Hello,

We build radio-controlled cars and small hobby robots that are driven outdoors. We need a splash-proof digital servo of the standard size, 50,000 a year. Ours turn weakly under load, and water gets in.

It has to drop into our existing panels. The opening is 41 x 20.5 mm, with four M4 screws on a 48 x 10 mm pattern. The output axis stands 10 mm from the middle of that pattern, toward one end. There is 36 mm of depth below the mounting face, and the whole servo may be 53 mm high, output included. Mass with its lead: 75 g at most.

The output must take our 25-tooth horns, 5.9 mm across, held by an M3 x 6 screw. The plug is the usual three-way servo plug at 2.54 mm pitch with the supply in the middle, on a 300 mm lead.

Performance at 7.4 V:
- 20 kg·cm (1.96 N·m) at stall, and 0.64 N·m rated, which is 2.6 kg on a 25 mm horn
- 392°/s without load, about 60° in 0.15 s
- 180° of travel for pulses of 500 to 2500 µs at 50 Hz
- no more than 0.8° of free play at the horn

The supply ranges from 4 to 8.4 V, and our receivers can give one servo 3 A, no more. Horns do get blocked, by a kerb or a stone. The servo must survive that without burning out, even if the driver keeps the stick over.

Protection should be IP54 to IEC 60529. The cars are hosed down lightly but never submerged.

Please send us a proposal.

Regards

The designer's answer:

Heights are measured up from the underside of the case, and lengths from its middle toward the output.

**1. What the 3 A limit leaves for the gearing**

The horn sees 1.96 N·m at stall, or 78 N at 25 mm. I choose a brushed can motor, 17 mm across and 20 long: 18,000 rpm at 7.4 V, 2.3 Ω, 11 mN·m at 3 A. With 90% efficiency in each of four meshes, the torque needs a ratio of at least 1.96 / (0.011 x 0.9⁴) = 272. The speed allows at most 18,000 x 6 / 392 = 275.5. The window is narrow, and I aim at its upper end.

**2. Motor upright, gears above it**

- Lying across the case, the motor with its shaft is over 24 mm long and the opening is 20.5 wide.
- Lying lengthwise, it needs a right-angle first mesh.
- Upright at the end away from the output, it leaves room beside it for the position sensor and the board. All axes are then parallel, so I take this.

**3. Four meshes on three axes**

Three meshes do not fit. With 3.3:1 at the output, the other two would need 9.1:1 each: 91 teeth, or 27 mm even at module 0.3.

Four meshes of 51/10, 50/11, 36/10 and 33/10 give 275.4:1. The first and third gears share the centre pin, and the second stands above the motor. Modules grow from 0.3 to 0.5 with the torque. The largest wheel, on the output, is 17.15 mm across.

**4. Metal teeth**

The last mesh carries 1.96 N·m / 8.25 mm = 238 N on a 6 mm face. I estimate 270 MPa at the wheel's root, far beyond moulded plastic but under brass's 310 MPa yield.

- The second, third and output wheels and the motor pinion are brass. The lightly loaded first wheel is aluminium 7075.
- The three pinions that run on hardened 2 mm pins are phosphor bronze.
- The turned-down teeth of these three are pressed into their wheels, so teeth carry the torque and not friction alone.

Hardened steel would keep its flanks better, but means heat treatment and finishing of very small teeth. At stall the brass flanks see 570 x √(1.96 / 0.64) = 1,000 MPa, over the 715 at which they stay sound, so their wear remains open.

**5. Output shaft on two bearings, sensor underneath**

A 6 x 10 x 2.5 bearing sits in the top cover. A 6 x 12 x 3 bearing sits in a recess under the output gear, on a hollow post, so it takes little height. Adding mesh and horn forces in their worst directions, the lower bearing sees 237 N and the upper 203 N.

The potentiometer's tab reaches through the post into the output gear. It is split and 1.66 mm wide in a 1.6 slot, so it has no play. Measuring at the motor would leave the gear play out of the loop.

The shaft is weakest at the seal neck, 5 mm across around the M3 thread: 16 x 1,960 x 5 / (π(5⁴ − 3⁴)) = 92 MPa in shear. With 45 MPa of bending from the horn that makes 165, against a yield of 310. Fatigue at the neck's sharp corners is still to be calculated.

**6. Holding the centres**

One moulded gear deck carries the motor's nose, the potentiometer, the bearing post and the lower ends of both pins. Its tapered rim is pressed into the top cover, which holds the upper ends.

As moulded, I expect the seats to scatter by 0.1 mm. That closes a mesh by 0.1 x 2 tan 20° = 0.07 mm, and the output mesh has only 0.02 of backlash. So the seats for the bushes and the short pin are cored small and milled to a position of 0.05. The motor's nose seat is still as moulded, which can jam the first mesh with its 0.06: it must be milled too.

**7. Aluminium in the middle, plastic at both ends**

At stall the winding makes 3² x 2.3 = 21 W. An all-plastic case would insulate it. The middle shell is therefore a 6063 extrusion, 22 mm high, with a cradle glued to the can. The covers are PA6-GF30, which gives tabs, bosses and seal grooves in one piece.

The controller cuts the current to 1 A after 8 s of stall and stops the drive above 70 °C. Eight seconds put 166 J into 19 g of motor, a mean rise of about 19 K even without the shell. The 7 g rotor alone would rise by about 50 K, so the winding's peak must be worked out.

**8. Keeping water out**

- A silicone gasket, 0.68 mm high and squeezed to 0.5, lies at each end of the shell.
- An O-ring runs on the output shaft, and a smaller one sits under each screw head.
- A rubber grommet grips the lead.
- The board is varnished.

**Making, at 50,000 a year**

- Shell: extruded, sawn, faced, recessed for the deck, tumbled, anodised.
- Covers and deck: injection moulded in two-plate moulds without slides; pin and bush seats milled in top cover and deck.
- Gears: turned and hobbed; pinion and wheel bores broached or reamed, the output gear slotted and tapped.
- Bushes: turned and knurled.
- Gaskets and grommet: pressed in rubber moulds.
- Label: die-cut PET.
- Board: four layers, assembled by machine.
- Bought: motor, potentiometer, bearings, pins, O-rings, screws, lead with plug.

**Assembly**

1. Press the deck bush into the deck. Slide in the first gear from the side and press in both pins.
2. Press the motor, with its pinion on, into the deck from below. Two pegs enter its face holes.
3. Set the output gear with its lower bearing on the post. Fit the potentiometer from below with glue and two screws.
4. Slide the shell up over the motor, with adhesive in the cradle.
5. Add the second and third gears, upper bearing, shaft seal, grease and gasket. Press on the top cover with its two bushes.
6. Thread the lead through the grommet and solder it to the board. Lay grommet, gasket and board in the bottom cover. Solder the two motor and three sensor wires outside the shell, where loops give slack, then test and varnish.
7. Close with four 1.8 x 32 screws from below, each with its O-ring, calibrate, and apply the label.

For service, the four screws free the bottom cover and board. The motor is glued in and is not replaceable.

**Check against the brief**

| Target | Verdict |
|---|---|
| Opening 41 x 20.5 | Body met: 40.1 x 20. The soft lead sleeve stands 3.9 mm out, so the lead end goes in first, tilted: to be tested |
| Screws 48 x 10, output 10 mm off middle | Met, 4.4 mm holes. M4 cap heads, 7 mm across, fit; 9 mm washers would touch the body |
| Depth 36, height 53 | Met: 32.1 and 47.4 mm |
| 75 g | Estimated 67 to 69 g with lead: to be weighed |
| Horn, screw and plug | Met: 25 teeth, 5.9 across, M3 threaded 6 deep; three-way plug, 300 mm lead |
| 1.96 N·m at 3 A | 0.011 x 275.4 x 0.9⁴ = 1.99 N·m. Only 1% spare cold: to be tested. 40 K warmer, 2.66 Ω passes 2.78 A at 7.4 V, for 1.84 N·m: missed, until the motor has less resistance |
| 0.64 N·m rated | 0.64 / (275.4 x 0.9⁴) = 3.5 mN·m at the motor, about 1 A. Warming under lasting load to be tested |
| 392°/s | 18,000 / 275.4 x 6 = 392°/s for the motor alone, no margin. Drag will take it below: a faster motor of equal torque is needed, then tested |
| 180° travel | The gears have no hard stop; the controller sets the range, and its response to the pulses is to be tested |
| Play 0.8° | Estimated 0.47°, and about 0.7° with the seats at the edge of their zones: to be tested |
| Supply 4 to 8.4 V | Motor current held to 3 A; total draw and operation over the range to be tested |
| Blocked horn | To be tested, once the running rotor's blow is added to the 270 MPa at the teeth |
| IP54 | To be tested. It covers splashes, not jets, so light hosing needs its own test |

**Weak spots**

- Frequent stalls mark the brass flanks of the two slow meshes and widen the play. Their wheels need a harder material before release.
- The short pin has only 0.02 mm of press in nylon. In some decks it will be a push fit, but deck and cover shut it in.
- The bearing loads in decision 5 must be confirmed against the supplier's static ratings.
- If both pins stray 0.025 mm toward each other, the mesh between second and third gears closes by 0.05 x 2 tan 20° = 0.036 mm, which uses up its 0.035 of backlash. Only the play on the pins is then left, so these teeth must be thinned further.

design.py (build123d, millimetres) builds the pieces and their assembly, and ends with product, the parts list, where each made piece names the folder of its shop programs. Its other words: bodies: what moves as one, the first standing still; joins: how the copies of a body hold; joints: a tree, each at 0 in the pose drawn; couples: gears, screws, belts and cables; cables: drawn only; order: each copy with the way it comes from, and how far; show: about six seconds of the product at work; yearly: how many are made in a year; spec: the ratings, loads, sizes and flows of such a product; drives: what moves each axis; tools: tool points with their payload; tolerances: datums, sizes and fits that matter, by piece. Part 1 of 2:

FILE: design.py
"""Splash-proof digital servo, 20 kg cm, 180 degrees, standard size.

x runs across the case, y along it toward the output, z up from the underside.
Names that end in _Z are heights in the product; each piece has its origin on its own seat.
"""
from collections import namedtuple
from math import acos, atan2, cos, degrees, pi, radians, sin, sqrt, tan

from build123d import *


# ---- Case
WIDTH, LENGTH, CORNER_R = 20, 40, 1.5  # the length is the standard servo body's
SHELL_Z, SHELL_H = 6, 22
SEAM_Z = SHELL_Z + SHELL_H
WALL = 1.2  # mouldings
DRAFT, SHOW_DRAFT = 0.6, 1
EDGE_R, FOOT_R = 0.4, 0.25
ROOT_R = 0.35  # inside corners of the mouldings
FIT = 0.05  # play of a small moulded seat
SHELL_GAP = 0.12  # on each side of a pilot in the extrusion
SCREW_X, SCREW_Y = 8.1, 18.1
SCREWS = [(sx * SCREW_X, sy * SCREW_Y) for sy in (-1, 1) for sx in (-1, 1)]
SCREW_D, SCREW_SHANK, SCREW_L, SCREW_THREAD_L = 1.8, 1.6, 32, 8
SCREW_HEAD_D, SCREW_HEAD_H = 3.4, 1.3
SCREW_HOLE, SCREW_PILOT = 2, 1.55
CORNER_POST_R = 1.9
RIM, REBATE, GASKET_SQUEEZE = 0.4, 0.5, 0.18  # the covers' rims land on the shell: 26% of squeeze, in a groove 85% full
CORD, CORD_R, CORD_INSET, GASKET_HOLE, EYE_PLAY = 0.6, 0.28, 0.85, 1.7, 0.05  # the gaskets are oval cord with an eye for each screw
CORD_H = REBATE + GASKET_SQUEEZE

# ---- Gear train: 51/10 x 50/11 x 36/10 x 33/10 = 275 to 1
# The fast meshes have 0.055 to 0.06 of backlash, for the scatter of their centres; the slow ones 0.035 and 0.02.
# At the output that is 0.28 degrees, and 0.19 more come from the play on pins and journal.
Gear = namedtuple("Gear", "module teeth shift thinning addendum", defaults=(1,))
PRESSURE_ANGLE = 20
MOTOR_PINION, WHEEL_1 = Gear(0.3, 10, 0.4, 0.015), Gear(0.3, 51, -0.35, 0.02)
PINION_1, WHEEL_2 = Gear(0.3, 11, 0.45, 0.015), Gear(0.3, 50, -0.3, 0.035)
PINION_2, WHEEL_3 = Gear(0.4, 10, 0.4, 0.015), Gear(0.4, 36, -0.4, 0.02, 0.9)
PINION_3, OUTPUT_WHEEL = Gear(0.5, 10, 0.4, 0.01), Gear(0.5, 33, -0.2, 0.01, 0.85)
PIN_CENTRES, OUTPUT_CENTRES = 9.2, 10.85  # of the shifted teeth
SEAT_POSITION = 0.05  # the zone that holds the axis of each pin's seat; they are cored small and milled


def pitch_d(gear):
    return gear.module * gear.teeth


def tip_d(gear):
    return gear.module * (gear.teeth + 2 * gear.addendum + 2 * gear.shift)


def root_d(gear):
    return gear.module * (gear.teeth - 2.5 + 2 * gear.shift)


OUTPUT_Y = 10
CENTRE_Y = OUTPUT_Y - OUTPUT_CENTRES
MOTOR_Y = CENTRE_Y - PIN_CENTRES
DECK_Z, DECK_T = 24.8, 1.1  # the gear deck lies in a recess of the shell
PIN_D, PIN_SEAT = 2, 1.98  # each pin is pressed into its seat in the deck, and slides H7/h5 into its bush in the cover
CENTRE_PIN_L, SHORT_PIN_Z, SHORT_PIN_L = 16, 28.3, 12
BUSH_D, BUSH_L, BUSH_SEAT, BUSH_BOSS_D = 4, 2, 3.96, 6.2  # the bushes are knurled outside
END_FLOAT = 0.2  # each gear lies on its thrust face and can rise so far; wheels that overlap stand 0.3 apart
MOTOR_PINION_Z, MOTOR_PINION_L = 25.3, 2  # flush with the shaft's tip
GEAR_1_Z, WHEEL_1_W, PINION_1_L, STUB_1_D = 26.05, 1, 2.9, 3.7
WHEEL_2_Z, WHEEL_2_W, BELL_D, BELL_H, BELL_BORE, BELL_DEPTH = 27.35, 1.3, 9.6, 5.6, 6.8, 4
PINION_2_Z, PINION_2_L, STUB_2_D = 31.25, 7, 4.4
PINION_3_L, STUB_3_D, WHEEL_3_W = 9.3, 5.7, 3
PINION_3_Z = GEAR_1_Z + PINION_1_L
WHEEL_3_Z = PINION_3_Z + PINION_3_L - WHEEL_3_W
DECK_BUSH_Z, COVER_BUSH_Z = GEAR_1_Z - BUSH_L, PINION_3_Z + PINION_3_L + END_FLOAT
STUB_2_L = WHEEL_2_Z + BELL_H - PINION_2_Z
KEY_BORES = {PINION_1: 3.1, PINION_2: 3.6, PINION_3: 4.6}  # drilled before the keys are broached
PIN_BORES = {PINION_1: 2.03, PINION_2: 2.02, PINION_3: 2.01}  # the faster the gear, the more play; its wheel closes each by 0.008, 0.007 and 0.005
PRESS, SHAFT_PRESS = 0.015, 0.02  # on the diameter
BREAK, LEAD_IN, BUSH_EDGE, BUSH_MOUTH = 0.1, 0.3, 0.2, 0.15  # chamfers

# ---- Output: standard 25T servo spline, 5.9 across, tapped M3
SPLINE_TEETH, SPLINE_D, SPLINE_ROOT, SPLINE_LAND = 25, 5.9, 5.4, 0.16  # the grooves are round-bottomed
SPLINE_Z, TIP_Z, TIP_CHAMFER = 42.9, 47.4, 0.35
HORN_THREAD, HORN_THREAD_L, HORN_DRILL, HORN_DRILL_L = 3, 6, 2.5, 8
OUTPUT_Z, HUB_D, OUTPUT_WHEEL_Z, OUTPUT_WHEEL_W = 27.4, 14, PINION_3_Z, 6
Bearing = namedtuple("Bearing", "bore outside width ring")
LOWER_BEARING, UPPER_BEARING = Bearing(6, 12, 3, 0.8), Bearing(6, 10, 2.5, 0.5)  # MR126 and MR106, both open
UPPER_BEARING_Z, SHOULDER_D, SEAT_LEAD = 38.6, 6.6, 0.2
SEAT_PRESS, JOURNAL_PLAY = 0.006, 0.005  # the lower bearing is pressed into the gear (N7), the upper one slides on (g5)
RELIEF, RING_LAND = 0.1, 0.5  # a shoulder touches one ring only
NECK_D, NECK_Z, SEAL_CORD, SEAL_BORE, SEAL_Z, LIP_D, LIP_Z = 5, 41.3, 1, 6.65, 42, 6.2, 42.5
SLOT_W, SLOT_L, SLOT_TOP_Z = 1.6, 4.8, 32.6  # drives the potentiometer

# ---- Top cover: standard servo mounting, four holes on 48 x 10
TAB_Z, TAB_T, TAB_W, TAB_SPAN, TAB_R, TAB_EDGE_R, TAB_DRAFT = 32.1, 2.5, 19, 55, 2, 0.5, 2
MOUNT_D, MOUNT_PITCH = 4.4, (10, 48)
GUSSET_W, GUSSET_H, GUSSET_L, GUSSET_R, GUSSET_DRAFT = 1.8, 2, 6.5, 0.3, 5
PANEL_W, PANEL_T = 16, 0.06  # the witness of the mould's core under each tab
SHOULDER_Z = 39.6
CROWN_W, CROWN_L, CROWN_R, CROWN_DRAFT, CROWN_Z = 17.9, 36, 3, 11, 42.1
RAMP_Y, RAMP_ANGLE = 3, 2  # the crown falls from here toward the motor end
BOSS_D, BOSS_Z, BOSS_DRAFT, BOSS_R = 11.8, 43, 30, 1
LABEL_W, LABEL_L, LABEL_R, LABEL_T, LABEL_GAP, LABEL_FROM_RAMP = 15, 18.5, 1.5, 0.2, 0.15, 10.3
RIB_T, RIB_SET_BACK, HOLD_DOWN_X, HOLD_DOWN_YS = 0.8, 0.3, 7.9, (-12.5, 14.4)
GUIDE_T, GUIDE_Z, GUIDE_YS = 0.8, 27.6, (-3.6, 1.9)

# ---- Shell
SHELL_WALL, CRADLE_D, CRADLE_LEAD, HORN_X, HORN_Y = 1.3, 17.25, 0.2, 7, -4
CHANNEL_R, CHANNEL_SLIT, PROFILE_R = 2, 1.5, 0.3
LEDGE_X, LEDGE_W, LEDGE_YS = 7.75, 1.2, (4.2, 13.5)
RECESS_GROW = 0.15  # beyond the top cover's room; it leaves the deck 0.09 a side

# ---- Gear deck
DECK_TOP_Z = DECK_Z + DECK_T
SPIGOT_T, SPIGOT_Z, SPIGOT_R, SPIGOT_PRESS, PILOT_LEAD = 0.85, 31.4, 1.7, 0.04, 0.25  # the rim is a taper spigot in the top cover
SCALLOP_W, SCALLOP_Z = 7.6, 28.7  # the output wheel passes over the rim
HOOD_DRAFT, HOOD_SHOULDER_Z, HOOD_TOP_Z, HOOD_TOP_D, HOOD_ROOF_Z, HOOD_ROOM_D = 3, 28.6, PINION_2_Z, 4.6, 27.6, 4.3
WHEEL_GAP, COLLAR_D, COLLAR_R, POST_D, POST_R, POST_BORE, BRACE_H = 0.2, 7.4, 0.5, LOWER_BEARING.bore, 0.2, 3.3, 1.1
POCKET_Z, POCKET_WALL, POCKET_GAP, UNDER_RIB_H = 21.3, 1, 0.1, 1.5
NOSE_PRESS, PEG_D, PEG_L = 0.03, 1.5, 1.2
SPRUE_AT, SPRUE_D = (5.2, 1), 2.2  # under the plate, in the free room between motor and potentiometer

# ---- Motor and potentiometer
MOTOR_D, MOTOR_L, MOTOR_Z = 17, 20, 23.3
NOSE_D, NOSE_L, TAIL_D, TAIL_L, SHAFT_D, SHAFT_L = 6.15, 1.4, 5, 1.2, 1.5, 4
FACE_HOLES, FACE_HOLE_D, FACE_HOLE_L = [(-5.5, 0), (5.5, 0)], 1.6, 1.5
TAG_X, TAG_W, TAG_T, TAG_L = 5.5, 1.5, 0.3, 1.5
POT_W, POT_L, POT_H, POT_Z, POT_BUSH_D, POT_BUSH_L, POT_SHAFT_D, POT_SEAT = 9, 11, 4, 23.3, 5, 1.4, 3, 5.02
POT_TAB_W, POT_TAB_SLIT, POT_TAB_Z, POT_TIP_Z = 1.66, 0.5, 28.9, 32.3  # the slot springs each half of the split tab in by 0.03
POT_PIN_PITCH, POT_PIN_OUT, POT_PIN_DROP = 2.5, 1.3, 2
POT_SCREW_X, POT_SCREW_D, POT_SCREW_L, POT_SCREW_HEAD, POT_PILOT, POT_BOSS_D = 6.25, 1.7, 4, 4.4, 1.4, 3.7

# ---- Bottom cover, board and lead
RECESS_R, RECESS_H = 2, 1.65
GROOVE_WALL, MOTOR_BAY_W, MOTOR_BAY_Z = 1.6, 4.8, 2.8  # the wall holds the gasket's groove, and gives way to the motor
BACKSTOP_D, BACKSTOP_BORE, BACKSTOP_GAP = 7.6, 5.6, 0.1
GLAND_D, GLAND_H, SCREW_RING_BORE, SCREW_RING_CORD = 2.4, 0.6, 1.5, 0.5  # the ring is squeezed 20% between shank and gland
GLAND_LEAD = 0.15
BOARD_T, BOARD_W, BOARD_YS, BOARD_GAP = 1, 16.5, (-2.4, 17.4), 0.2
BOARD_Z = SHELL_Z - BOARD_T
TONGUE_T, TONGUE_H, TONGUE_W, REAR_TONGUE_X = 0.9, 1.2, 1.3, 5
LEAD_PADS = [(-2.2, 14.4), (0, 14.4), (2.2, 14.4)]  # ground, supply, signal
MOTOR_PADS = [(-6.2, -0.5), (6.2, -0.5)]
POT_PADS = [(-1.7, 0.5), (0, 0.5), (1.7, 0.5)]  # ground, wiper, 3.3 V
POWER_HOLE, SIGNAL_HOLE = 0.9, 0.6
LEAD_D, LEAD_Z, LEAD_WEB, LEAD_GRIP, WIRE_D = 1.3, 3.4, 0.4, 0.1, 0.9
LOOP_R, MOTOR_LOOP_Y, SENSOR_LOOP_Y = 2.8, 6, 11  # slack, so that the board is soldered outside the shell
NOTCH_W, NOTCH_Z, SQUEEZE, RIDGE_SQUEEZE = 5.8, 1.9, 0.2, 0.3
NOTCH_DRAFT = 4  # the mould's halves shut on each other at the notch's edges; the grommet's waist has the same wedge
FLANGE_W, FLANGE_T, FLANGE_LAP, SLEEVE_H, SLEEVE_L, SLEEVE_R = 7.6, 0.9, 0.6, 3.2, 3, 0.8
PLUG_W, PLUG_T, PLUG_L, PLUG_PITCH, PLUG_MOUTH = 7.9, 2.6, 14, 2.54, 2  # JR servo plug
COIL_Y, COIL_R, COIL_TURNS, PLUG_AT = 54, 7.5, 5.5, (-6, 41)

ROOM_W, ROOM_L = WIDTH - 2 * WALL, LENGTH - 2 * WALL
BORE_W, BORE_L = WIDTH - 2 * SHELL_WALL, LENGTH - 2 * SHELL_WALL
BASE = (Align.CENTER, Align.CENTER, Align.MIN)


# ---------------------------------------------------------------- sketches
def level(z):
    return Plane.XY.offset(z)


def plate(z, width, length, radius=0, at=((0, 0),)):
    """Rectangles, with or without round corners."""
    with BuildSketch(level(z)) as s:
        with Locations(*at):
            RectangleRounded(width, length, radius) if radius else Rectangle(width, length)
    return s.sketch


def disc(z, d, at=((0, 0),)):
    with BuildSketch(level(z)) as s:
        with Locations(*at):
            Circle(d / 2)
    return s.sketch


def case_outline(z, inset=0):
    return plate(z, WIDTH - 2 * inset, LENGTH - 2 * inset, max(CORNER_R - inset, 0.3))


def corners(z, radius, reach=10):
    """The four corners of the case, each rounded about its screw."""
    step = reach / 2 - radius
    return plate(z, reach, reach, radius, [(x + step * x / SCREW_X, y + step * y / SCREW_Y) for x, y in SCREWS])


def between_corners(z, width, length, radius, blend=EDGE_R + 0.1):
    """A rectangle that gives way to the four screws."""
    with BuildSketch(level(z)) as s:
        Rectangle(width, length)
        with Locations(*SCREWS):
            Circle(radius, mode=Mode.SUBTRACT)
        fillet(s.vertices(), blend)
    return s.sketch


def deck_outline(z, grow):
    """The top cover's room with millable corners, grown all round."""
    return between_corners(z, ROOM_W + 2 * grow, ROOM_L + 2 * grow, CORNER_POST_R - grow, SPIGOT_R + grow)


def wall_ribs(z, tip_x, thickness, ys, sides=(-1, 1)):
    """Ribs that stand in from the long walls to tip_x."""
    depth = WIDTH / 2 - tip_x
    return plate(z, depth, thickness, thickness / 3, [(side * (tip_x + depth / 2), y) for side in sides for y in ys])


def half_section(points):
    """A section (radius, z) to turn about z."""
    with BuildSketch(Plane.XZ) as s:
        Polygon(*points, align=None)
    return s.sketch


def polar(radius, angle):
    return radius * cos(angle), radius * sin(angle)


def toothed(z, gear, outside=None, inside=None):
    """Involute teeth between two diameters; one tooth stands on +x."""
    tip, root, angle = (outside or tip_d(gear)) / 2, (inside or root_d(gear)) / 2, radians(PRESSURE_ANGLE)
    base, pitch = pitch_d(gear) / 2 * cos(angle), 2 * pi / gear.teeth
    thickness = gear.module * (pi / 2 + 2 * gear.shift * tan(angle)) - gear.thinning

    def half(r):
        roll = acos(min(base / r, 1))
        return thickness / pitch_d(gear) + tan(angle) - angle - tan(roll) + roll

    foot = base if base > root + 0.03 else root
    radii = [foot + (tip - foot) * k / 4 for k in range(5)]
    with BuildLine() as tooth:
        for side in (-1, 1):
            Spline(*[polar(r, side * half(r)) for r in radii])
            if foot > root:
                Line(polar(root, side * half(root)), polar(foot, side * half(foot)))
        ThreePointArc(polar(tip, -half(tip)), polar(tip, 0), polar(tip, half(tip)))
        ThreePointArc(polar(root, half(root)), polar(root, pitch / 2), polar(root, pitch - half(root)))
    with BuildSketch(level(z)) as s:
        make_face([edge.rotate(Axis.Z, degrees(k * pitch)) for k in range(gear.teeth) for edge in tooth.edges()])
    return s.sketch


def keyed_hole(z, pinion, stub_d):
    """The hole in a wheel that grips the turned-down teeth of its pinion."""
    return toothed(z, pinion, stub_d - PRESS, KEY_BORES[pinion])


def ramp(drop=0):
    """The sloping face of the crown, in the top cover's coordinates."""
    normal = (0, -sin(radians(RAMP_ANGLE)), cos(radians(RAMP_ANGLE)))
    return Plane((0, RAMP_Y, CROWN_Z - SEAM_Z - drop), x_dir=(1, 0, 0), z_dir=normal)


def top_edges(part):
    return part.faces().sort_by(Axis.Z)[-1].outer_wire().edges()


def bottom_edges(part):
    return part.faces().sort_by(Axis.Z)[0].outer_wire().edges()


def lead_in_hole(d, depth):
    """A hole that rises from z = 0, with a lead-in at its mouth."""
    with BuildPart() as p:
        revolve(half_section([(0, 0), (d / 2 + 0.6 * LEAD_IN, 0), (d / 2, LEAD_IN), (d / 2, depth), (0, depth)]), Axis.Z)
    return p.part


# ---------------------------------------------------------------- case
def crown_body(inset=0):
    """The raised deck over the gears; with an inset, the room under it."""
    foot = SHOULDER_Z - SEAM_Z - inset
    with BuildPart() as p:
        extrude(plate(foot, CROWN_W - 2 * inset, CROWN_L - 2 * inset, CROWN_R - inset), CROWN_Z - SHOULDER_Z, taper=CROWN_DRAFT)
        split(bisect_by=ramp(inset), keep=Keep.BOTTOM)
        upper = p.edges().filter_by(lambda e: e.bounding_box().min.Z > foot + 1)
        crease = upper.sort_by_distance((0, RAMP_Y, CROWN_Z - SEAM_Z))[0]
        fillet([e for e in upper if e != crease], EDGE_R)
    return p.part


def gusset_body():
    """The rib on the tab at +y."""
    foot = TAB_Z + TAB_T - SEAM_Z
    slope = Plane((0, LENGTH / 2, foot + GUSSET_H), x_dir=(1, 0, 0), z_dir=(0, GUSSET_H, GUSSET_L))
    with BuildPart() as p:
        extrude(plate(foot - EDGE_R, GUSSET_W, GUSSET_L + WALL, at=[(0, (LENGTH + GUSSET_L - EDGE_R) / 2)]), 2 * GUSSET_H, taper=GUSSET_DRAFT)
        split(bisect_by=slope, keep=Keep.BOTTOM)
        fillet([e for e in top_edges(p) if e.length > GUSSET_L], GUSSET_R)
    return p.part


def make_top_cover():
    tab, shoulder, top = TAB_Z - SEAM_Z, SHOULDER_Z - SEAM_Z, CROWN_Z - SEAM_Z
    roof, seat, bush = shoulder - WALL, UPPER_BEARING_Z - SEAM_Z, COVER_BUSH_Z - SEAM_Z
    output, pins = [(0, OUTPUT_Y)], [(0, CENTRE_Y), (0, MOTOR_Y)]
    with BuildPart() as tabs:
        extrude(plate(tab, TAB_W, TAB_SPAN, TAB_R), TAB_T, taper=TAB_DRAFT)
        fillet(top_edges(tabs), TAB_EDGE_R)
    with BuildPart() as boss:
        extrude(disc(top, BOSS_D, output), BOSS_Z - CROWN_Z, taper=BOSS_DRAFT)
        fillet(top_edges(boss), BOSS_R)
    with BuildPart() as room:
        extrude(between_corners(REBATE, ROOM_W, ROOM_L, CORNER_POST_R), roof - REBATE)
        draft(room.faces().sort_by(Axis.Z)[1:-1], level(REBATE), DRAFT)
        fillet(top_edges(room), ROOT_R)
        add(crown_body(WALL))
        # Ribs on the side walls hold the gear deck down by its rim; two more carry the gasket's guides
        extrude(wall_ribs(top, HOLD_DOWN_X, POCKET_WALL, HOLD_DOWN_YS), SPIGOT_Z - CROWN_Z, taper=DRAFT, mode=Mode.SUBTRACT)
        extrude(wall_ribs(top, HOLD_DOWN_X - 2 * FIT, LEDGE_W, GUIDE_YS, [1]), REBATE - top, taper=DRAFT, mode=Mode.SUBTRACT)
        # Bosses for the bearing and the two bushes hang from the roof, tied by ribs
        extrude(disc(top, UPPER_BEARING.outside + 2 * WALL, output), seat - top, taper=DRAFT, mode=Mode.SUBTRACT)
        extrude(disc(top, BUSH_BOSS_D, pins), seat - top, taper=DRAFT, mode=Mode.SUBTRACT)
        extrude(plate(top, RIB_T, CROWN_L), seat + RIB_SET_BACK - top, mode=Mode.SUBTRACT)
        extrude(plate(top, CROWN_W, RIB_T, at=[*output, *pins]), seat + RIB_SET_BACK - top, mode=Mode.SUBTRACT)
    with BuildPart() as guides:
        extrude(plate(REBATE, GUIDE_T, GUIDE_T, at=[((ROOM_W - GUIDE_T) / 2, y) for y in GUIDE_YS]), GUIDE_Z - SEAM_Z - REBATE)
        chamfer(guides.edges().filter_by(Axis.Y).group_by(Axis.Z)[0].group_by(Axis.X)[-1], LEAD_IN)
    with BuildPart() as p:
        # Walls, drafted both ways from the parting under the tabs
        extrude(case_outline(tab), shoulder - tab, taper=SHOW_DRAFT)
        fillet(top_edges(p), EDGE_R)
        extrude(case_outline(tab), -tab, taper=DRAFT)
        extrude(plate(tab, PANEL_W, LENGTH + 2 * PANEL_T), -tab, taper=DRAFT)
        add([crown_body(), boss.part, tabs.part])
        with PolarLocations(0, 2):
            add(gusset_body())
        with BuildSketch(level(tab + TAB_T)):
            with GridLocations(*MOUNT_PITCH, 2, 2):
                Circle(MOUNT_D / 2)
        extrude(amount=-TAB_T, taper=SHOW_DRAFT, mode=Mode.SUBTRACT)
        with BuildSketch(ramp(LABEL_T)):
            with Locations((0, -LABEL_FROM_RAMP)):
                RectangleRounded(LABEL_W + 2 * LABEL_GAP, LABEL_L + 2 * LABEL_GAP, LABEL_R + LABEL_GAP)
        extrude(amount=WALL, dir=(0, 0, 1), mode=Mode.SUBTRACT)
        # Inside: room, gasket rebate, screw pilots and bush seats
        add(room.part, mode=Mode.SUBTRACT)
        extrude(case_outline(0, RIM), REBATE, mode=Mode.SUBTRACT)
        add(guides.part)  # they back the gasket where the deck's rim is open
        extrude(disc(REBATE, SCREW_PILOT, SCREWS), roof - REBATE, taper=DRAFT, mode=Mode.SUBTRACT)
        with Locations(*[(x, y, REBATE) for x, y in SCREWS]):
            Cone(SCREW_HOLE / 2, SCREW_PILOT / 2 - FIT, 2 * LEAD_IN, align=BASE, mode=Mode.SUBTRACT)
        with Locations(*[(x, y, seat) for x, y in pins]):
            add(lead_in_hole(BUSH_SEAT, bush + BUSH_L - seat), mode=Mode.SUBTRACT)
        # Bearing pocket, seal bore and lip
        pocket = UPPER_BEARING.width + END_FLOAT
        with Locations((0, OUTPUT_Y, seat)):
            add(lead_in_hole(UPPER_BEARING.outside, pocket), mode=Mode.SUBTRACT)
            Cylinder(UPPER_BEARING.outside / 2 - RING_LAND, pocket + RELIEF, align=BASE, mode=Mode.SUBTRACT)
            Cylinder(LIP_D / 2, BOSS_Z - UPPER_BEARING_Z, align=BASE, mode=Mode.SUBTRACT)
        with Locations((0, OUTPUT_Y, seat + pocket)):
            add(lead_in_hole(SEAL_BORE, LIP_Z - UPPER_BEARING_Z - pocket), mode=Mode.SUBTRACT)
    return p.part


def make_label():
    with BuildPart() as p:
        extrude(plate(0, LABEL_W, LABEL_L, LABEL_R), LABEL_T)
    return p.part


def shell_profile():
    """The extrusion: motor cradle, four open screw channels, and ledges for deck and board."""
    rear = BORE_L / 2
    with BuildSketch() as s:
        RectangleRounded(WIDTH, LENGTH, CORNER_R)
        with BuildSketch(mode=Mode.SUBTRACT) as void:
            with Locations((0, (HORN_Y + rear) / 2)):
                Rectangle(BORE_W, rear - HORN_Y)
            with Locations(*SCREWS[2:]):
                Circle(CHANNEL_R, mode=Mode.SUBTRACT)
            with Locations(*[(side * (LEDGE_X + 1), y) for side in (-1, 1) for y in LEDGE_YS]):
                Rectangle(2, LEDGE_W, mode=Mode.SUBTRACT)
            with Locations((0, MOTOR_Y)):
                Circle(CRADLE_D / 2)
                Rectangle(2 * HORN_X, -MOTOR_Y, align=(Align.CENTER, Align.MIN))
            for x, y in SCREWS:
                toward = degrees(atan2((MOTOR_Y if y < 0 else OUTPUT_Y) - y, -x))
                with Locations(Location((x, y), toward)):
                    Circle(SCREW_HOLE / 2)
                    Rectangle(4, CHANNEL_SLIT, align=(Align.MIN, Align.CENTER))
            fillet(void.vertices(), PROFILE_R)
    return s.sketch


def make_shell():
    with BuildPart() as p:
        extrude(shell_profile(), SHELL_H)
        # Recess for the gear deck, and the lead-in of the cradle in its floor
        extrude(deck_outline(SHELL_H, RECESS_GROW), DECK_Z - SEAM_Z, mode=Mode.SUBTRACT)
        with Locations((0, MOTOR_Y, DECK_Z - SHELL_Z - 2 * CRADLE_LEAD)):
            Cone(CRADLE_D / 2 - CRADLE_LEAD, CRADLE_D / 2 + CRADLE_LEAD, 2 * CRADLE_LEAD, align=BASE, mode=Mode.SUBTRACT)
    return p.part


def tongue(x, y, turn):
    """A pilot that enters the shell, on a rib of the bottom cover's wall; unturned, the wall lies toward +y."""
    seat = SHELL_Z - REBATE
    with BuildPart() as p:
        extrude(plate(seat, TONGUE_W, TONGUE_T), REBATE + TONGUE_H)
        chamfer(top_edges(p), PILOT_LEAD)
        extrude(plate(WALL / 2, TONGUE_W + 4 * FIT, TONGUE_T + WALL / 2, at=[(0, WALL / 4 - 2 * FIT)]), seat - WALL / 2, taper=DRAFT)
    return Location((x, y, 0), turn) * p.part


def gasket_groove(z):
    with BuildSketch(level(z)) as s:
        add(case_outline(0, RIM))
        Rectangle(ROOM_W, ROOM_L, mode=Mode.SUBTRACT)
        add(corners(0, GASKET_HOLE / 2 + CORD + EYE_PLAY))
        add(case_outline(0, RIM), mode=Mode.INTERSECT)
    return s.sketch


def make_bottom_cover():
    seat, motor = SHELL_Z - REBATE, [(0, MOTOR_Y)]
    with BuildPart() as room:
        extrude(between_corners(SHELL_Z, WIDTH - 2 * GROOVE_WALL, LENGTH - 2 * GROOVE_WALL, CORNER_POST_R), WALL - SHELL_Z, taper=DRAFT)
        fillet(bottom_edges(room), ROOT_R)
        # Bays for the motor's can and the grommet's flange
        extrude(plate(SHELL_Z, ROOM_W, MOTOR_BAY_W, at=motor), MOTOR_BAY_Z - SHELL_Z, taper=DRAFT)
        extrude(plate(SHELL_Z, MOTOR_BAY_W, ROOM_L), MOTOR_BAY_Z - SHELL_Z, taper=DRAFT)
        extrude(plate(SHELL_Z, FLANGE_W + 2 * SQUEEZE, ROOM_L / 2, at=[(0, ROOM_L / 4)]), WALL - SHELL_Z, taper=DRAFT)
        extrude(corners(0, RECESS_R + POCKET_WALL), RECESS_H + POCKET_WALL, mode=Mode.SUBTRACT)
        # Ledges carry the board, opposite those of the shell
        extrude(wall_ribs(0, LEDGE_X - FIT, LEDGE_W, LEDGE_YS), BOARD_Z, taper=DRAFT, mode=Mode.SUBTRACT)
    with BuildPart() as p:
        extrude(case_outline(SHELL_Z), -SHELL_Z, taper=DRAFT)
        fillet(bottom_edges(p), FOOT_R)
        extrude(corners(0, RECESS_R), RECESS_H, mode=Mode.SUBTRACT)
        add(room.part, mode=Mode.SUBTRACT)
        extrude(gasket_groove(SHELL_Z), -REBATE, mode=Mode.SUBTRACT)
        # A ring behind the motor keeps it on the pegs of the deck
        backstop = MOTOR_Z - MOTOR_L - BACKSTOP_GAP - WALL
        extrude(disc(WALL, BACKSTOP_D, motor), backstop, taper=SHOW_DRAFT)
        extrude(disc(WALL + backstop, BACKSTOP_BORE, motor), -backstop, taper=SHOW_DRAFT, mode=Mode.SUBTRACT)
        # Four tongues enter the shell, and stop the board fore and aft
        inset = SHELL_GAP + TONGUE_T / 2
        for side in (-1, 1):
            add(tongue(side * (BORE_W / 2 - inset), HORN_Y + SHELL_GAP + TONGUE_W / 2, -90 * side))
            add(tongue(side * REAR_TONGUE_X, BORE_L / 2 - inset, 0))
        # Screw holes, with a gland for the O-ring under each head
        extrude(disc(0, GLAND_D, SCREWS), RECESS_H + GLAND_H, mode=Mode.SUBTRACT)
        with Locations(*[(x, y, RECESS_H) for x, y in SCREWS]):
            Cone(GLAND_D / 2 + 0.6 * GLAND_LEAD, GLAND_D / 2, GLAND_LEAD, align=BASE, mode=Mode.SUBTRACT)
        extrude(disc(seat, SCREW_HOLE, SCREWS), RECESS_H - seat, taper=DRAFT, mode=Mode.SUBTRACT)
        # Notch for the grommet
        extrude(plate(SHELL_Z, NOTCH_W, 3 * WALL, at=[(0, LENGTH / 2)]), NOTCH_Z - SHELL_Z, taper=NOTCH_DRAFT, mode=Mode.SUBTRACT)
    return p.part


def make_gasket():
    """Four runs of cord between four eyes."""
    with BuildPart() as p:
        with BuildSketch():
            with GridLocations(WIDTH - 2 * CORD_INSET, 0, 2, 1):
                Rectangle(CORD, 2 * SCREW_Y)
            with GridLocations(0, LENGTH - 2 * CORD_INSET, 1, 2):
                Rectangle(2 * SCREW_X, CORD)
            with Locations(*SCREWS):
                Circle(GASKET_HOLE / 2 + CORD)
                Circle(GASKET_HOLE / 2, mode=Mode.SUBTRACT)
        extrude(amount=CORD_H)
        fillet(p.edges().filter_by(Plane.XY), CORD_R)
    return p.part


def ribbon_section(y):
    """The three bonded wires of the lead, across y."""
    with BuildSketch(Plane.XZ.offset(-y)) as s:
        with GridLocations(LEAD_D, 0, 3, 1):
            Circle(LEAD_D / 2 - LEAD_GRIP)
        Rectangle(2 * LEAD_D, LEAD_WEB)
    return s.sketch


def make_grommet():
    """Origin on the lead's axis, in the outer face of the case."""
    wall, waist = WALL + FIT, NOTCH_W + 2 * SQUEEZE
    under, seat, rim = NOTCH_Z - LEAD_Z, SHELL_Z - REBATE - LEAD_Z, SHELL_Z - LEAD_Z + RIDGE_SQUEEZE
    with BuildPart() as p:
        # The waist fills the notch; the gasket runs over it, and a ridge carries the cover's rim across
        extrude(plate(seat, waist, wall, at=[(0, -wall / 2)]), under - SQUEEZE - seat)
        draft(p.faces().filter_by(Axis.X), level(seat), -NOTCH_DRAFT)
        extrude(plate(seat, waist, RIM, at=[(0, -RIM / 2)]), rim - seat)
        # Flanges and sleeve; the inner flange carries the groove's inner wall across
        extrude(plate(under - FLANGE_LAP, FLANGE_W, FLANGE_T, ROOT_R, [(0, -wall - FLANGE_T / 2)]), SHELL_Z - NOTCH_Z + FLANGE_LAP)
        extrude(plate(rim, FLANGE_W, FLANGE_T, ROOT_R, [(0, FLANGE_T / 2)]), under - FLANGE_LAP - rim)
        with BuildSketch(Plane.XZ.offset(-FLANGE_T)):
            RectangleRounded(waist, SLEEVE_H, SLEEVE_R)
        extrude(amount=-SLEEVE_L, taper=TAB_DRAFT)
        extrude(ribbon_section(0), FLANGE_T + SLEEVE_L, both=True, mode=Mode.SUBTRACT)
    return p.part


def hood_body():
    """The hood over the motor pinion, in the deck's coordinates."""
    with BuildPart() as p:
        extrude(disc(0, NOSE_D - NOSE_PRESS, [(0, MOTOR_Y)]), HOOD_SHOULDER_Z - DECK_Z, taper=HOOD_DRAFT)
    return p.part


def wheel_way():
    """The first wheel slides in from +x, between hood and post."""
    width = tip_d(WHEEL_1) + 2 * WHEEL_GAP
    with BuildPart() as p:
        extrude(plate(DECK_T, WIDTH, width, at=[(WIDTH / 2 - 3, CENTRE_Y)]), SPIGOT_Z - DECK_Z)
        draft(p.faces().sort_by(Axis.Z)[1:-1], level(DECK_T), -DRAFT)
    return p.part


def deck_tray():
    """The plate with its rim, which the gasket lies round and the top cover is pressed onto."""
    top, mouth, scallop = SPIGOT_Z - DECK_Z, SEAM_Z + REBATE - DECK_Z, SCALLOP_Z - DECK_Z
    root = SPIGOT_PRESS / 2 + mouth * tan(radians(DRAFT))
    with BuildPart() as room:
        extrude(deck_outline(DECK_T, root - SPIGOT_T), top)
        draft(room.faces().sort_by(Axis.Z)[1:-1], level(DECK_T), -DRAFT)
        fillet(bottom_edges(room), POST_R)
    with BuildPart() as p:
        extrude(deck_outline(0, root), top)
        draft(p.faces().sort_by(Axis.Z)[1:-1], level(0), DRAFT)
        chamfer([*top_edges(p), *bottom_edges(p)], PILOT_LEAD)
        add(room.part, mode=Mode.SUBTRACT)
        extrude(plate(scallop, WIDTH, SCALLOP_W, at=[(0, OUTPUT_Y)]), top, mode=Mode.SUBTRACT)
        extrude(plate(scallop, SCALLOP_W, WIDTH, at=[(0, OUTPUT_Y)]), top, mode=Mode.SUBTRACT)
    return p.part


def bearing_post():
    """The post of the lower bearing on its collar, braced to the rim."""
    shoulder, top = OUTPUT_Z - DECK_Z, OUTPUT_Z + LOWER_BEARING.width - 2 * FIT - DECK_Z
    foot, collar, post = COLLAR_D / 2 + 2 * COLLAR_R, COLLAR_D / 2, POST_D / 2
    with BuildPart() as p:
        revolve(half_section([(0, 0), (foot, 0), (foot, DECK_T), (collar, DECK_T), (collar, shoulder), (post, shoulder), (post, top), (0, top)]), Axis.Z)
        chamfer(top_edges(p), PILOT_LEAD)
        fillet(p.edges().sort_by_distance((collar, 0, DECK_T))[0], COLLAR_R)
        fillet(p.edges().filter_by(GeomType.CIRCLE).sort_by_distance((post, 0, shoulder))[0], POST_R)
        reach = ROOM_W / 2 - SPIGOT_T / 2
        extrude(plate(DECK_T, 2 * reach, POCKET_WALL), BRACE_H)
        extrude(plate(DECK_T, POCKET_WALL, reach, at=[(0, reach / 2)]), BRACE_H)
    return Pos(0, OUTPUT_Y) * p.part


def make_gear_deck():
    motor, centre, output = [(0, MOTOR_Y)], [(0, CENTRE_Y)], [(0, OUTPUT_Y)]
    face, pot = MOTOR_Z - DECK_Z, POT_Z - DECK_Z
    pot_screws = [(side * POT_SCREW_X, OUTPUT_Y) for side in (-1, 1)]
    pocket = POT_W + 2 * POCKET_GAP, POT_L + 2 * POCKET_GAP
    with BuildPart() as window:
        add(hood_body())
        extrude(plate(0, WIDTH, tip_d(WHEEL_1) + 2 * WHEEL_GAP, at=centre), HOOD_ROOF_Z - DECK_Z, mode=Mode.INTERSECT)
    with BuildPart() as trough:
        extrude(disc(face, MOTOR_D - 2 * DECK_T, motor), -face)
        extrude(disc(face, NOSE_D + 2 * DECK_T, motor), -face, mode=Mode.SUBTRACT)
        fillet(trough.edges().group_by(Axis.Z)[-1], ROOT_R)
    with BuildPart() as pegs:
        extrude(disc(0, PEG_D, [(x, MOTOR_Y + y) for x, y in FACE_HOLES]), face - PEG_L)
        chamfer(pegs.edges().group_by(Axis.Z)[0], PILOT_LEAD)
    with BuildPart() as pot_room:
        extrude(plate(pot - POT_H, *pocket, 2 * ROOT_R, output), POT_H - pot, taper=DRAFT)
        extrude(disc(pot, POT_BUSH_D + 2 * POCKET_WALL, output), -pot, mode=Mode.SUBTRACT)
        fillet(pot_room.edges().group_by(Axis.Z)[-1], ROOT_R)
        # Ribs under the post's braces tie the seat to the pocket's walls
        extrude(plate(0, WIDTH, POCKET_WALL, at=output), pot + RELIEF, mode=Mode.SUBTRACT)
        extrude(plate(0, POCKET_WALL, WIDTH, at=output), pot + RELIEF, mode=Mode.SUBTRACT)
    with BuildPart() as p:
        add([deck_tray(), bearing_post()])
        add(wheel_way(), mode=Mode.SUBTRACT)
        # Underside: a ring stops the motor, a seat grips its nose, and two pegs in its face take the torque
        extrude(disc(0, MOTOR_D, motor), face)
        chamfer(bottom_edges(p), PILOT_LEAD)
        add(trough.part, mode=Mode.SUBTRACT)
        extrude(plate(0, MOTOR_D - POCKET_WALL, RIB_T, at=motor), face + RIB_SET_BACK)
        extrude(plate(0, RIB_T, MOTOR_D - POCKET_WALL, at=motor), face + RIB_SET_BACK)
        extrude(disc(0, BUSH_BOSS_D, centre), face)
        add(pegs.part)
        # Pocket, seat and screw bosses of the potentiometer; a rib runs to the centre pin
        extrude(plate(0, pocket[0] + 2 * POCKET_WALL, pocket[1] + 2 * POCKET_WALL, POCKET_WALL, output), POCKET_Z - DECK_Z, taper=DRAFT)
        extrude(disc(0, POT_BOSS_D, pot_screws), pot - POT_H, taper=DRAFT)
        extrude(plate(0, RIB_T, OUTPUT_CENTRES, at=[(0, (OUTPUT_Y + CENTRE_Y) / 2)]), -UNDER_RIB_H)
        add(pot_room.part, mode=Mode.SUBTRACT)
        extrude(disc(pot - POT_H, POT_PILOT, pot_screws), POT_H - pot, taper=DRAFT, mode=Mode.SUBTRACT)
        # The stub of the sprue is clipped level with the screw bosses
        extrude(disc(0, SPRUE_D, [SPRUE_AT]), pot - POT_H, taper=SHOW_DRAFT)
        # Top: the hood carries the short pin
        add(hood_body())
        extrude(disc(HOOD_SHOULDER_Z - DECK_Z, HOOD_TOP_D, motor), HOOD_TOP_Z - HOOD_SHOULDER_Z, taper=HOOD_DRAFT)
        add(window.part, mode=Mode.SUBTRACT)
        extrude(disc(0, HOOD_ROOM_D, motor), HOOD_ROOF_Z - DECK_Z, mode=Mode.SUBTRACT)
        # Seats of motor, potentiometer, short pin and bush
        with Locations((0, MOTOR_Y, face)):
            add(lead_in_hole(NOSE_D - NOSE_PRESS, -face), mode=Mode.SUBTRACT)
        with Locations((0, OUTPUT_Y, pot)):
            add(lead_in_hole(POT_SEAT, -pot), mode=Mode.SUBTRACT)
        extrude(disc(0, POST_BORE, output), OUTPUT_Z + LOWER_BEARING.width - DECK_Z, taper=DRAFT, mode=Mode.SUBTRACT)
        with Locations(Location((0, MOTOR_Y, HOOD_TOP_Z - DECK_Z), (180, 0, 0))):
            add(lead_in_hole(PIN_SEAT, HOOD_TOP_Z - SHORT_PIN_Z), mode=Mode.SUBTRACT)
        with Locations(Location((0, CENTRE_Y, DECK_T), (180, 0, 0))):
            add(lead_in_hole(BUSH_SEAT, DECK_TOP_Z - DECK_BUSH_Z), mode=Mode.SUBTRACT)
    return p.part


# ---------------------------------------------------------------- gears
def ring_section(bore, outside, length, edge=BREAK):
    a, b = bore / 2, outside / 2
    return [(a, 0), (b - edge, 0), (b, edge), (b, length - edge), (b - edge, length), (a, length)]


def output_section():
    """The turned blank of the output gear."""
    wheel, seat, tip = OUTPUT_WHEEL_Z - OUTPUT_Z, UPPER_BEARING_Z - OUTPUT_Z, TIP_Z - OUTPUT_Z
    neck, spline, deep = NECK_Z - OUTPUT_Z, SPLINE_Z - OUTPUT_Z, LOWER_BEARING.width
    recess, journal, rim = (LOWER_BEARING.outside - SEAT_PRESS) / 2, (UPPER_BEARING.bore - JOURNAL_PLAY) / 2, tip_d(OUTPUT_WHEEL) / 2
    return [
        (0, deep + RELIEF), (recess - RING_LAND, deep + RELIEF), (recess - RING_LAND, deep), (recess, deep), (recess, 0.3), (recess + 0.3, 0),
        (HUB_D / 2 - 0.2, 0), (HUB_D / 2, 0.2), (HUB_D / 2, wheel), (rim, wheel), (rim, wheel + OUTPUT_WHEEL_W),
        (SHOULDER_D / 2, wheel + OUTPUT_WHEEL_W), (SHOULDER_D / 2, seat), (journal, seat), (journal, neck - SEAT_LEAD), (journal - SEAT_LEAD, neck),
        (NECK_D / 2, neck), (NECK_D / 2, spline), (SPLINE_D / 2, spline), (SPLINE_D / 2, tip - TIP_CHAMFER), (SPLINE_D / 2 - TIP_CHAMFER, tip), (0, tip)]


def tooth_gaps(z, gear, width):
    """What the hob takes out of a blank."""
    outside = tip_d(gear) + 0.02
    with BuildPart() as p:
        extrude(disc(z, outside + 1), width)
        extrude(toothed(z, gear, outside), width, mode=Mode.SUBTRACT)
    return p.part


def spline_grooves(z):
    """25 round-bottomed grooves; one lies on +x."""
    tip, root = SPLINE_D / 2, SPLINE_ROOT / 2
    x, y = polar(tip, pi / SPLINE_TEETH - SPLINE_LAND / 2 / tip)
    radius = ((x - root) ** 2 + y ** 2) / (2 * (x - root))
    with BuildSketch(level(z)) as s:
        with PolarLocations(root + radius, SPLINE_TEETH):
            Circle(radius)
    return s.sketch


def make_output_gear():
    tip = TIP_Z - OUTPUT_Z
    with BuildPart() as p:
        revolve(half_section(output_section()), Axis.Z)
        add(tooth_gaps(OUTPUT_WHEEL_Z - OUTPUT_Z, OUTPUT_WHEEL, OUTPUT_WHEEL_W), mode=Mode.SUBTRACT)
        extrude(spline_grooves(SPLINE_Z - OUTPUT_Z), TIP_Z - SPLINE_Z, mode=Mode.SUBTRACT)
        with BuildSketch():
            SlotOverall(SLOT_L, SLOT_W)
        extrude(amount=SLOT_TOP_Z - OUTPUT_Z, mode=Mode.SUBTRACT)
        floor = p.faces().filter_by(Plane.XY).filter_by_position(Axis.Z, LOWER_BEARING.width + RELIEF / 2, LOWER_BEARING.width + 2 * RELIEF)[0]
        chamfer(floor.inner_wires().edges(), LEAD_IN)
        thread, drill, bottom = HORN_THREAD / 2, HORN_DRILL / 2, tip - HORN_DRILL_L
        tapped = [(0, tip), (thread + 0.2, tip), (thread, tip - 0.2), (thread, tip - HORN_THREAD_L), (drill, tip - HORN_THREAD_L), (drill, bottom), (0, bottom - 0.3 * HORN_DRILL)]
        revolve(half_section(tapped), Axis.Z, mode=Mode.SUBTRACT)
    return p.part


def pinion_section(gear, length, stub_d, stub_l):
    """A pinion's blank with its stub at z = 0."""
    bore, stub, tip = PIN_BORES[gear] / 2, stub_d / 2, tip_d(gear) / 2
    return [(bore, 0), (stub - BREAK, 0), (stub, BREAK), (stub, stub_l), (tip, stub_l), (tip, length - BREAK), (tip - BREAK, length), (bore, length)]


def pinion_body(gear, section):
    with BuildPart() as p:
        revolve(half_section(section), Axis.Z)
        add(tooth_gaps(0, gear, section[-1][1]), mode=Mode.SUBTRACT)
    return p.part


MOTOR_PINION_SECTION = ring_section(SHAFT_D - SHAFT_PRESS, tip_d(MOTOR_PINION), MOTOR_PINION_L)
PINION_1_SECTION = pinion_section(PINION_1, PINION_1_L, STUB_1_D, WHEEL_1_W)
PINION_2_SECTION = pinion_section(PINION_2, PINION_2_L, STUB_2_D, STUB_2_L)
PINION_3_SECTION = pinion_section(PINION_3, PINION_3_L, STUB_3_D, WHEEL_3_W)


def make_motor_pinion():
    return pinion_body(MOTOR_PINION, MOTOR_PINION_SECTION)


def make_first_pinion():
    return pinion_body(PINION_1, PINION_1_SECTION)


def make_second_pinion():
    return pinion_body(PINION_2, PINION_2_SECTION)


def make_third_pinion():
    return pinion_body(PINION_3, PINION_3_SECTION)


def make_first_wheel():
    with BuildPart() as p:
        extrude(toothed(0, WHEEL_1), WHEEL_1_W)
        extrude(keyed_hole(0, PINION_1, STUB_1_D), WHEEL_1_W, mode=Mode.SUBTRACT)
    return p.part


def make_second_wheel():
    """A bell that covers the hood of the deck."""
    with BuildPart() as p:
        extrude(toothed(0, WHEEL_2), WHEEL_2_W)
        extrude(disc(WHEEL_2_W, BELL_D), BELL_H - WHEEL_2_W)
        chamfer(top_edges(p), LEAD_IN)
        add(lead_in_hole(BELL_BORE, BELL_DEPTH), mode=Mode.SUBTRACT)
        extrude(keyed_hole(0, PINION_2, STUB_2_D), BELL_H, mode=Mode.SUBTRACT)
    return p.part


def make_third_wheel():
    with BuildPart() as p:
        extrude(toothed(0, WHEEL_3), WHEEL_3_W)
        extrude(keyed_hole(0, PINION_3, STUB_3_D), WHEEL_3_W, mode=Mode.SUBTRACT)
    return p.part


def bush_body(bore):
    with BuildPart() as p:
        revolve(half_section(ring_section(bore, BUSH_D, BUSH_L, BUSH_EDGE)), Axis.Z)
        chamfer(p.faces().sort_by(Axis.Z)[-1].inner_wires().edges(), BUSH_MOUTH)
    return p.part


def make_pin_bush():
    return bush_body(PIN_D)


def make_deck_bush():
    return bush_body(PIN_SEAT)


# ---------------------------------------------------------------- board
def board_outline():
    front, rear = BOARD_YS
    with BuildSketch() as s:
        with Locations((0, (front + rear) / 2)):
            Rectangle(BOARD_W, rear - front)
        add(corners(0, CORNER_POST_R + BOARD_GAP), mode=Mode.SUBTRACT)
        with Locations((0, MOTOR_Y)):
            Circle(MOTOR_D / 2 + 2 * BOARD_GAP, mode=Mode.SUBTRACT)
    return s.sketch


def make_control_board():
    with BuildPart() as p:
        extrude(board_outline(), BOARD_T)
        extrude(disc(0, POWER_HOLE, LEAD_PADS + MOTOR_PADS), BOARD_T, mode=Mode.SUBTRACT)
        extrude(disc(0, SIGNAL_HOLE, POT_PADS), BOARD_T, mode=Mode.SUBTRACT)
    return p.part


# ---------------------------------------------------------------- bought pieces
def make_motor():
    """Origin in the front face."""
    with BuildPart() as p:
        extrude(disc(0, MOTOR_D), -MOTOR_L)
        fillet(top_edges(p), 0.2)
        chamfer(bottom_edges(p), 0.5)
        extrude(disc(0, NOSE_D), NOSE_L)
        fillet(top_edges(p), 0.3)
        extrude(disc(0, FACE_HOLE_D, FACE_HOLES), -FACE_HOLE_L, mode=Mode.SUBTRACT)
        extrude(disc(-MOTOR_L, TAIL_D), -TAIL_L)
        fillet(bottom_edges(p), 0.5)
        extrude(plate(-MOTOR_L, TAG_T, TAG_W, at=[(-TAG_X, 0), (TAG_X, 0)]), -TAG_L)
        extrude(disc(NOSE_L, SHAFT_D + 0.04), -NOSE_L - MOTOR_L, mode=Mode.SUBTRACT)
        extrude(disc(-2, MOTOR_D - 4.6), 6 - MOTOR_L, mode=Mode.SUBTRACT)
    return p.part


def make_motor_rotor():
    with BuildPart() as p:
        extrude(disc(0.1 - MOTOR_L, SHAFT_D), MOTOR_L - 0.1 + SHAFT_L)
        chamfer(top_edges(p), 0.15)
        extrude(disc(-2.1, MOTOR_D - 5.2), 6.2 - MOTOR_L)
    return p.part


def make_potentiometer():
    """Origin in the face under the bush."""
    pins = [(k * POT_PIN_PITCH, 0) for k in (-1, 0, 1)]
    with BuildPart() as p:
        extrude(plate(0, POT_W, POT_L, 0.8), -POT_H)
        extrude(disc(0, POT_BUSH_D), POT_BUSH_L)
        extrude(plate(0.5 - POT_H, 0.9, POT_PIN_OUT, at=[(x, -(POT_L + POT_PIN_OUT) / 2) for x, _ in pins]), 0.3)
        extrude(plate(0.5 - POT_H, 0.9, 0.3, at=[(x, -POT_L / 2 - POT_PIN_OUT + 0.15) for x, _ in pins]), -POT_PIN_DROP)
        extrude(disc(POT_BUSH_L, POT_SHAFT_D + 0.06), -POT_BUSH_L - 1, mode=Mode.SUBTRACT)
        extrude(disc(-1, POT_W - 2), 2 - POT_H, mode=Mode.SUBTRACT)
    return p.part


def make_potentiometer_shaft():
    """It ends in a split tab, pointed on all sides."""
    foot, tip, flat, slit = POT_TAB_Z - POT_Z, POT_TIP_Z - POT_Z, POT_TAB_W / 2, POT_TAB_SLIT / 2
    with BuildPart() as p:
        extrude(disc(-1.05, POT_W - 2.4), 2.1 - POT_H)
        extrude(disc(-1.05, POT_SHAFT_D), tip + 1.05)
        chamfer(top_edges(p), LEAD_IN)
        with BuildSketch(Plane.YZ):
            Polygon((flat, foot), (POT_SHAFT_D, foot), (POT_SHAFT_D, tip), (flat - LEAD_IN, tip), (flat, tip - 1.5 * LEAD_IN), align=None)
            mirror(about=Plane.YZ)
            Polygon((-slit, foot), (slit, foot), (slit, tip), (-slit, tip), align=None)
        extrude(amount=POT_SHAFT_D, both=True, mode=Mode.SUBTRACT)
    return p.part


def inner_ring(bearing):
    with BuildPart() as p:
        extrude(disc(0, bearing.bore + 2 * bearing.ring), bearing.width)
        extrude(disc(0, bearing.bore), bearing.width, mode=Mode.SUBTRACT)
        chamfer([e for e in p.edges().filter_by(GeomType.CIRCLE) if e.radius < bearing.bore / 2 + 0.1], 0.15)
    return p.part


def outer_ring(bearing):
    """With the balls and their cage."""
    with BuildPart() as p:
        extrude(disc(0, bearing.outside), bearing.width)
        chamfer(p.edges().filter_by(GeomType.CIRCLE), 0.15)
        extrude(disc(0, bearing.bore + 2 * bearing.ring + 0.04), bearing.width, mode=Mode.SUBTRACT)
        for z in (0, bearing.width - 0.2):
            extrude(disc(z, bearing.outside - 2 * bearing.ring), 0.2, mode=Mode.SUBTRACT)
    return p.part


def dowel(length):
    with BuildPart() as p:
        extrude(disc(0, PIN_D), length)
        chamfer(p.edges().filter_by(GeomType.CIRCLE), 0.2)
    return p.part


def o_ring(bore, cord):
    with BuildPart() as p:
        Torus((bore + cord) / 2, cord / 2)
    return p.part

def pan_screw(d, length, head_d, head_h, shank_d, thread_l, flange_d=0):
    """Thread-forming, with a cross recess; origin under the head."""
    with BuildPart() as p:
        extrude(disc(0, head_d), head_h)
        fillet(top_edges(p), 0.75 * head_h)
        fillet(bottom_edges(p), 0.12)
        if flange_d:
            extrude(disc(0, flange_d), 0.4)
        extrude(disc(0, shank_d), -length + 1)
        extrude(disc(thread_l - length, d), -thread_l)
        chamfer(bottom_edges(p), 0.3)
        with BuildSketch(Plane.XZ) as wing:
            Polygon((-0.55 * d, head_h), (-0.15 * d, head_h - 0.6 * d), (0.15 * d, head_h - 0.6 * d), (0.55 * d, head_h), align=None)
        for turn in (0, 90):
            extrude(wing.sketch.rotate(Axis.Z, turn), 0.12 * d, both=True, mode=Mode.SUBTRACT)
    return p.part


def make_case_screw():
    return pan_screw(SCREW_D, SCREW_L, SCREW_HEAD_D, SCREW_HEAD_H, SCREW_SHANK, SCREW_THREAD_L)


def make_potentiometer_screw():
    return pan_screw(POT_SCREW_D, POT_SCREW_L, 3, 1.2, POT_SCREW_D, POT_SCREW_L, POT_SCREW_HEAD)


def make_plug():
    """The wires enter at y = 0; two bevelled edges are its key."""
    sockets = [(k * PLUG_PITCH, PLUG_T / 2) for k in (-1, 0, 1)]
    with BuildPart() as p:
        extrude(plate(0, PLUG_W, PLUG_L, at=[(0, -PLUG_L / 2)]), PLUG_T)
        chamfer(p.edges().filter_by(Axis.Y).group_by(Axis.Z)[0], 0.6)
        for y, side in ((0, 1.7), (PLUG_L - PLUG_MOUTH, 1)):
            with BuildSketch(Plane.XZ.offset(y)):
                with Locations(*sockets):
                    Rectangle(side, side)
            extrude(amount=PLUG_MOUTH, mode=Mode.SUBTRACT)
        extrude(plate(PLUG_T, 1.5, 3, at=[(x, -0.6 * PLUG_L) for x, _ in sockets]), -0.5, mode=Mode.SUBTRACT)
    return p.part


# ---------------------------------------------------------------- places
def meshing(turn, gear, mate, way):
    """How far the mate is turned, so that its teeth fall into the gaps of gear; way points from gear to mate."""
    passed = (way - turn) * gear.teeth / 360
    return (way + 180 - (0.5 - passed) * 360 / mate.teeth) % (360 / mate.teeth)


TURN_3 = meshing(0, OUTPUT_WHEEL, PINION_3, -90)
TURN_2 = meshing(TURN_3, WHEEL_3, PINION_2, -90)
TURN_1 = meshing(TURN_2, WHEEL_2, PINION_1, 90)
TURN_MOTOR = meshing(TURN_1, WHEEL_1, MOTOR_PINION, -90)
FLIP = Rot(180, 0, 0)


def lead_wire(k):
    """Wire k = -1, 0, 1 of the ribbon: from its pad through the grommet, round the coil, into the plug."""
    x, (pad_x, pad_y), ahead = k * LEAD_D, LEAD_PADS[k + 1], [0, 1, 0]
    floor, rise = LEAD_D / 2, LEAD_D + 0.1
    way = [([pad_x, pad_y, BOARD_Z], [0, 0.6, -0.8]), ([x, LENGTH / 2 - 2, LEAD_Z], ahead), ([x, LENGTH / 2 + 5, LEAD_Z], ahead)]
    steps = round(4 * COIL_TURNS)
    for step in range(steps + 1):
        turn = step * pi / 2
        cx, cy = polar(COIL_R + x, turn)
        way.append(([cx, COIL_Y + cy, floor + rise * (steps - step) / 4], [-sin(turn), cos(turn), -0.02 * (step < steps)]))
    way.append(([PLUG_AT[0] - k * PLUG_PITCH, PLUG_AT[1] - PLUG_MOUTH, PLUG_T / 2], [0, -1, 0]))
    return [["frame", at, toward] for at, toward in way]


def motor_wire(k):
    """From a tag of the motor, in a loop under the board, up into its pad."""
    (x, y), side, low = MOTOR_PADS[k], 2 * k - 1, BOARD_Z - LOOP_R
    inner = x - 2 * side * LOOP_R
    way = [([side * (TAG_X + 0.6), MOTOR_Y, MOTOR_Z - MOTOR_L - TAG_L + 0.3], [0, 1, 0]), ([inner, MOTOR_LOOP_Y - LOOP_R, low], [0, 1, 0]),
           ([inner, MOTOR_LOOP_Y, low], [0, 1, 0]), ([x - side * LOOP_R, MOTOR_LOOP_Y + LOOP_R, low], [side, 0, 0]),
           ([x, MOTOR_LOOP_Y, low], [0, -1, 0]), ([x, y + LOOP_R, low], [0, -1, 0]), ([x, y, BOARD_Z], [0, 0, 1])]
    return [["frame", at, toward] for at, toward in way]


def sensor_wire(k):
    """From a pin of the potentiometer, in a loop beside the capacitor, down into its pad."""
    x, y, z = (k - 1) * POT_PIN_PITCH, OUTPUT_Y - POT_L / 2 - POT_PIN_OUT + 0.15, POT_Z - POT_H + 0.5 - POT_PIN_DROP
    (pad_x, pad_y), aside = POT_PADS[k], POT_PADS[k][0] + 2
    way = [([x, y, z], [0, 0, -1]), ([x, y + LOOP_R, z - LOOP_R], [0, 1, 0]), ([aside, SENSOR_LOOP_Y + LOOP_R, z - LOOP_R], [0, 1, 0]),
           ([aside, SENSOR_LOOP_Y + 2 * LOOP_R, z - 2 * LOOP_R], [0, 0, -1]), ([aside, SENSOR_LOOP_Y + LOOP_R, z - 3 * LOOP_R], [0, -1, 0]),
           ([pad_x, pad_y + LOOP_R, z - 3 * LOOP_R], [0, -1, 0]), ([pad_x, pad_y, z - 4 * LOOP_R], [0, 0, -1]), ([pad_x, pad_y, SHELL_Z], [0, 0, -1])]
    return [["frame", at, toward] for at, toward in way]


if __name__ == "__main__":
    bush, gasket = make_pin_bush(), make_gasket()
    case_screw, screw_ring, pot_screw = make_case_screw(), o_ring(SCREW_RING_BORE, SCREW_RING_CORD), make_potentiometer_screw()
    assembly = Compound(children=[
        Location((0, 0, SHELL_Z)) * make_shell(),  # Shell-1
        Location((0, 0, SEAM_Z)) * make_top_cover(),  # Top cover-1
        Location((0, 0, 0)) * make_bottom_cover(),  # Bottom cover-1
        Location((0, 0, DECK_Z)) * make_gear_deck(),  # Gear deck-1
        Pos(0, 0, SEAM_Z) * Location(ramp(LABEL_T)) * Pos(0, -LABEL_FROM_RAMP) * make_label(),  # Label-1
        Location((0, 0, SEAM_Z - GASKET_SQUEEZE / 2)) * gasket,  # Gasket-1
        Location((0, 0, SHELL_Z - REBATE - GASKET_SQUEEZE / 2)) * gasket,  # Gasket-2
        Location((0, LENGTH / 2, LEAD_Z)) * make_grommet(),  # Grommet-1
        Location((0, 0, BOARD_Z)) * make_control_board(),  # Control board-1
        Location((0, MOTOR_Y, MOTOR_Z)) * make_motor(),  # Motor-1
        Location((0, MOTOR_Y, MOTOR_Z)) * make_motor_rotor(),  # Motor rotor-1
        Location((0, MOTOR_Y, MOTOR_PINION_Z), TURN_MOTOR) * make_motor_pinion(),  # Motor pinion-1
        Location((0, CENTRE_Y, GEAR_1_Z), TURN_1) * make_first_wheel(),  # First wheel-1
        Location((0, CENTRE_Y, GEAR_1_Z), TURN_1) * make_first_pinion(),  # First pinion-1
        Location((0, MOTOR_Y, WHEEL_2_Z), TURN_2) * make_second_wheel(),  # Second wheel-1
        Location((0, MOTOR_Y, PINION_2_Z), TURN_2) * make_second_pinion(),  # Second pinion-1
        Location((0, CENTRE_Y, WHEEL_3_Z), TURN_3) * make_third_wheel(),  # Third wheel-1
        Location((0, CENTRE_Y, PINION_3_Z + PINION_3_L), TURN_3) * FLIP * make_third_pinion(),  # Third pinion-1
        Location((0, OUTPUT_Y, OUTPUT_Z)) * make_output_gear(),  # Output gear-1
        Location((0, CENTRE_Y, DECK_BUSH_Z)) * dowel(CENTRE_PIN_L),  # Centre pin-1
        Location((0, MOTOR_Y, SHORT_PIN_Z)) * dowel(SHORT_PIN_L),  # Short pin-1
        Location((0, CENTRE_Y, DECK_BUSH_Z)) * make_deck_bush(),  # Deck bush-1
        *[Pos(0, y, COVER_BUSH_Z + BUSH_L) * FLIP * bush for y in (CENTRE_Y, MOTOR_Y)],  # Pin bush
        Location((0, OUTPUT_Y, OUTPUT_Z)) * inner_ring(LOWER_BEARING),  # Lower bearing inner ring-1
        Location((0, OUTPUT_Y, OUTPUT_Z)) * outer_ring(LOWER_BEARING),  # Lower bearing outer ring-1
        Location((0, OUTPUT_Y, UPPER_BEARING_Z)) * inner_ring(UPPER_BEARING),  # Upper bearing inner ring-1
        Location((0, OUTPUT_Y, UPPER_BEARING_Z)) * outer_ring(UPPER_BEARING),  # Upper bearing outer ring-1
        Location((0, OUTPUT_Y, SEAL_Z)) * o_ring(NECK_D, SEAL_CORD),  # Output seal-1
        Location((0, OUTPUT_Y, POT_Z)) * make_potentiometer(),  # Potentiometer-1
        Location((0, OUTPUT_Y, POT_Z)) * make_potentiometer_shaft(),  # Potentiometer shaft-1
        *[Pos(side * POT_SCREW_X, OUTPUT_Y, POT_Z - POT_H) * FLIP * pot_screw for side in (-1, 1)],  # Potentiometer screw
        *[Pos(x, y, RECESS_H) * FLIP * case_screw for x, y in SCREWS],  # Case screw
        *[Pos(x, y, RECESS_H + GLAND_H / 2) * screw_ring for x, y in SCREWS],  # Screw seal
        Location((*PLUG_AT, 0)) * make_plug(),  # Plug-1
    ])

UP, DOWN = [0, 0, 1], [0, 0, -1]
BLACK = "#26252a plastic"
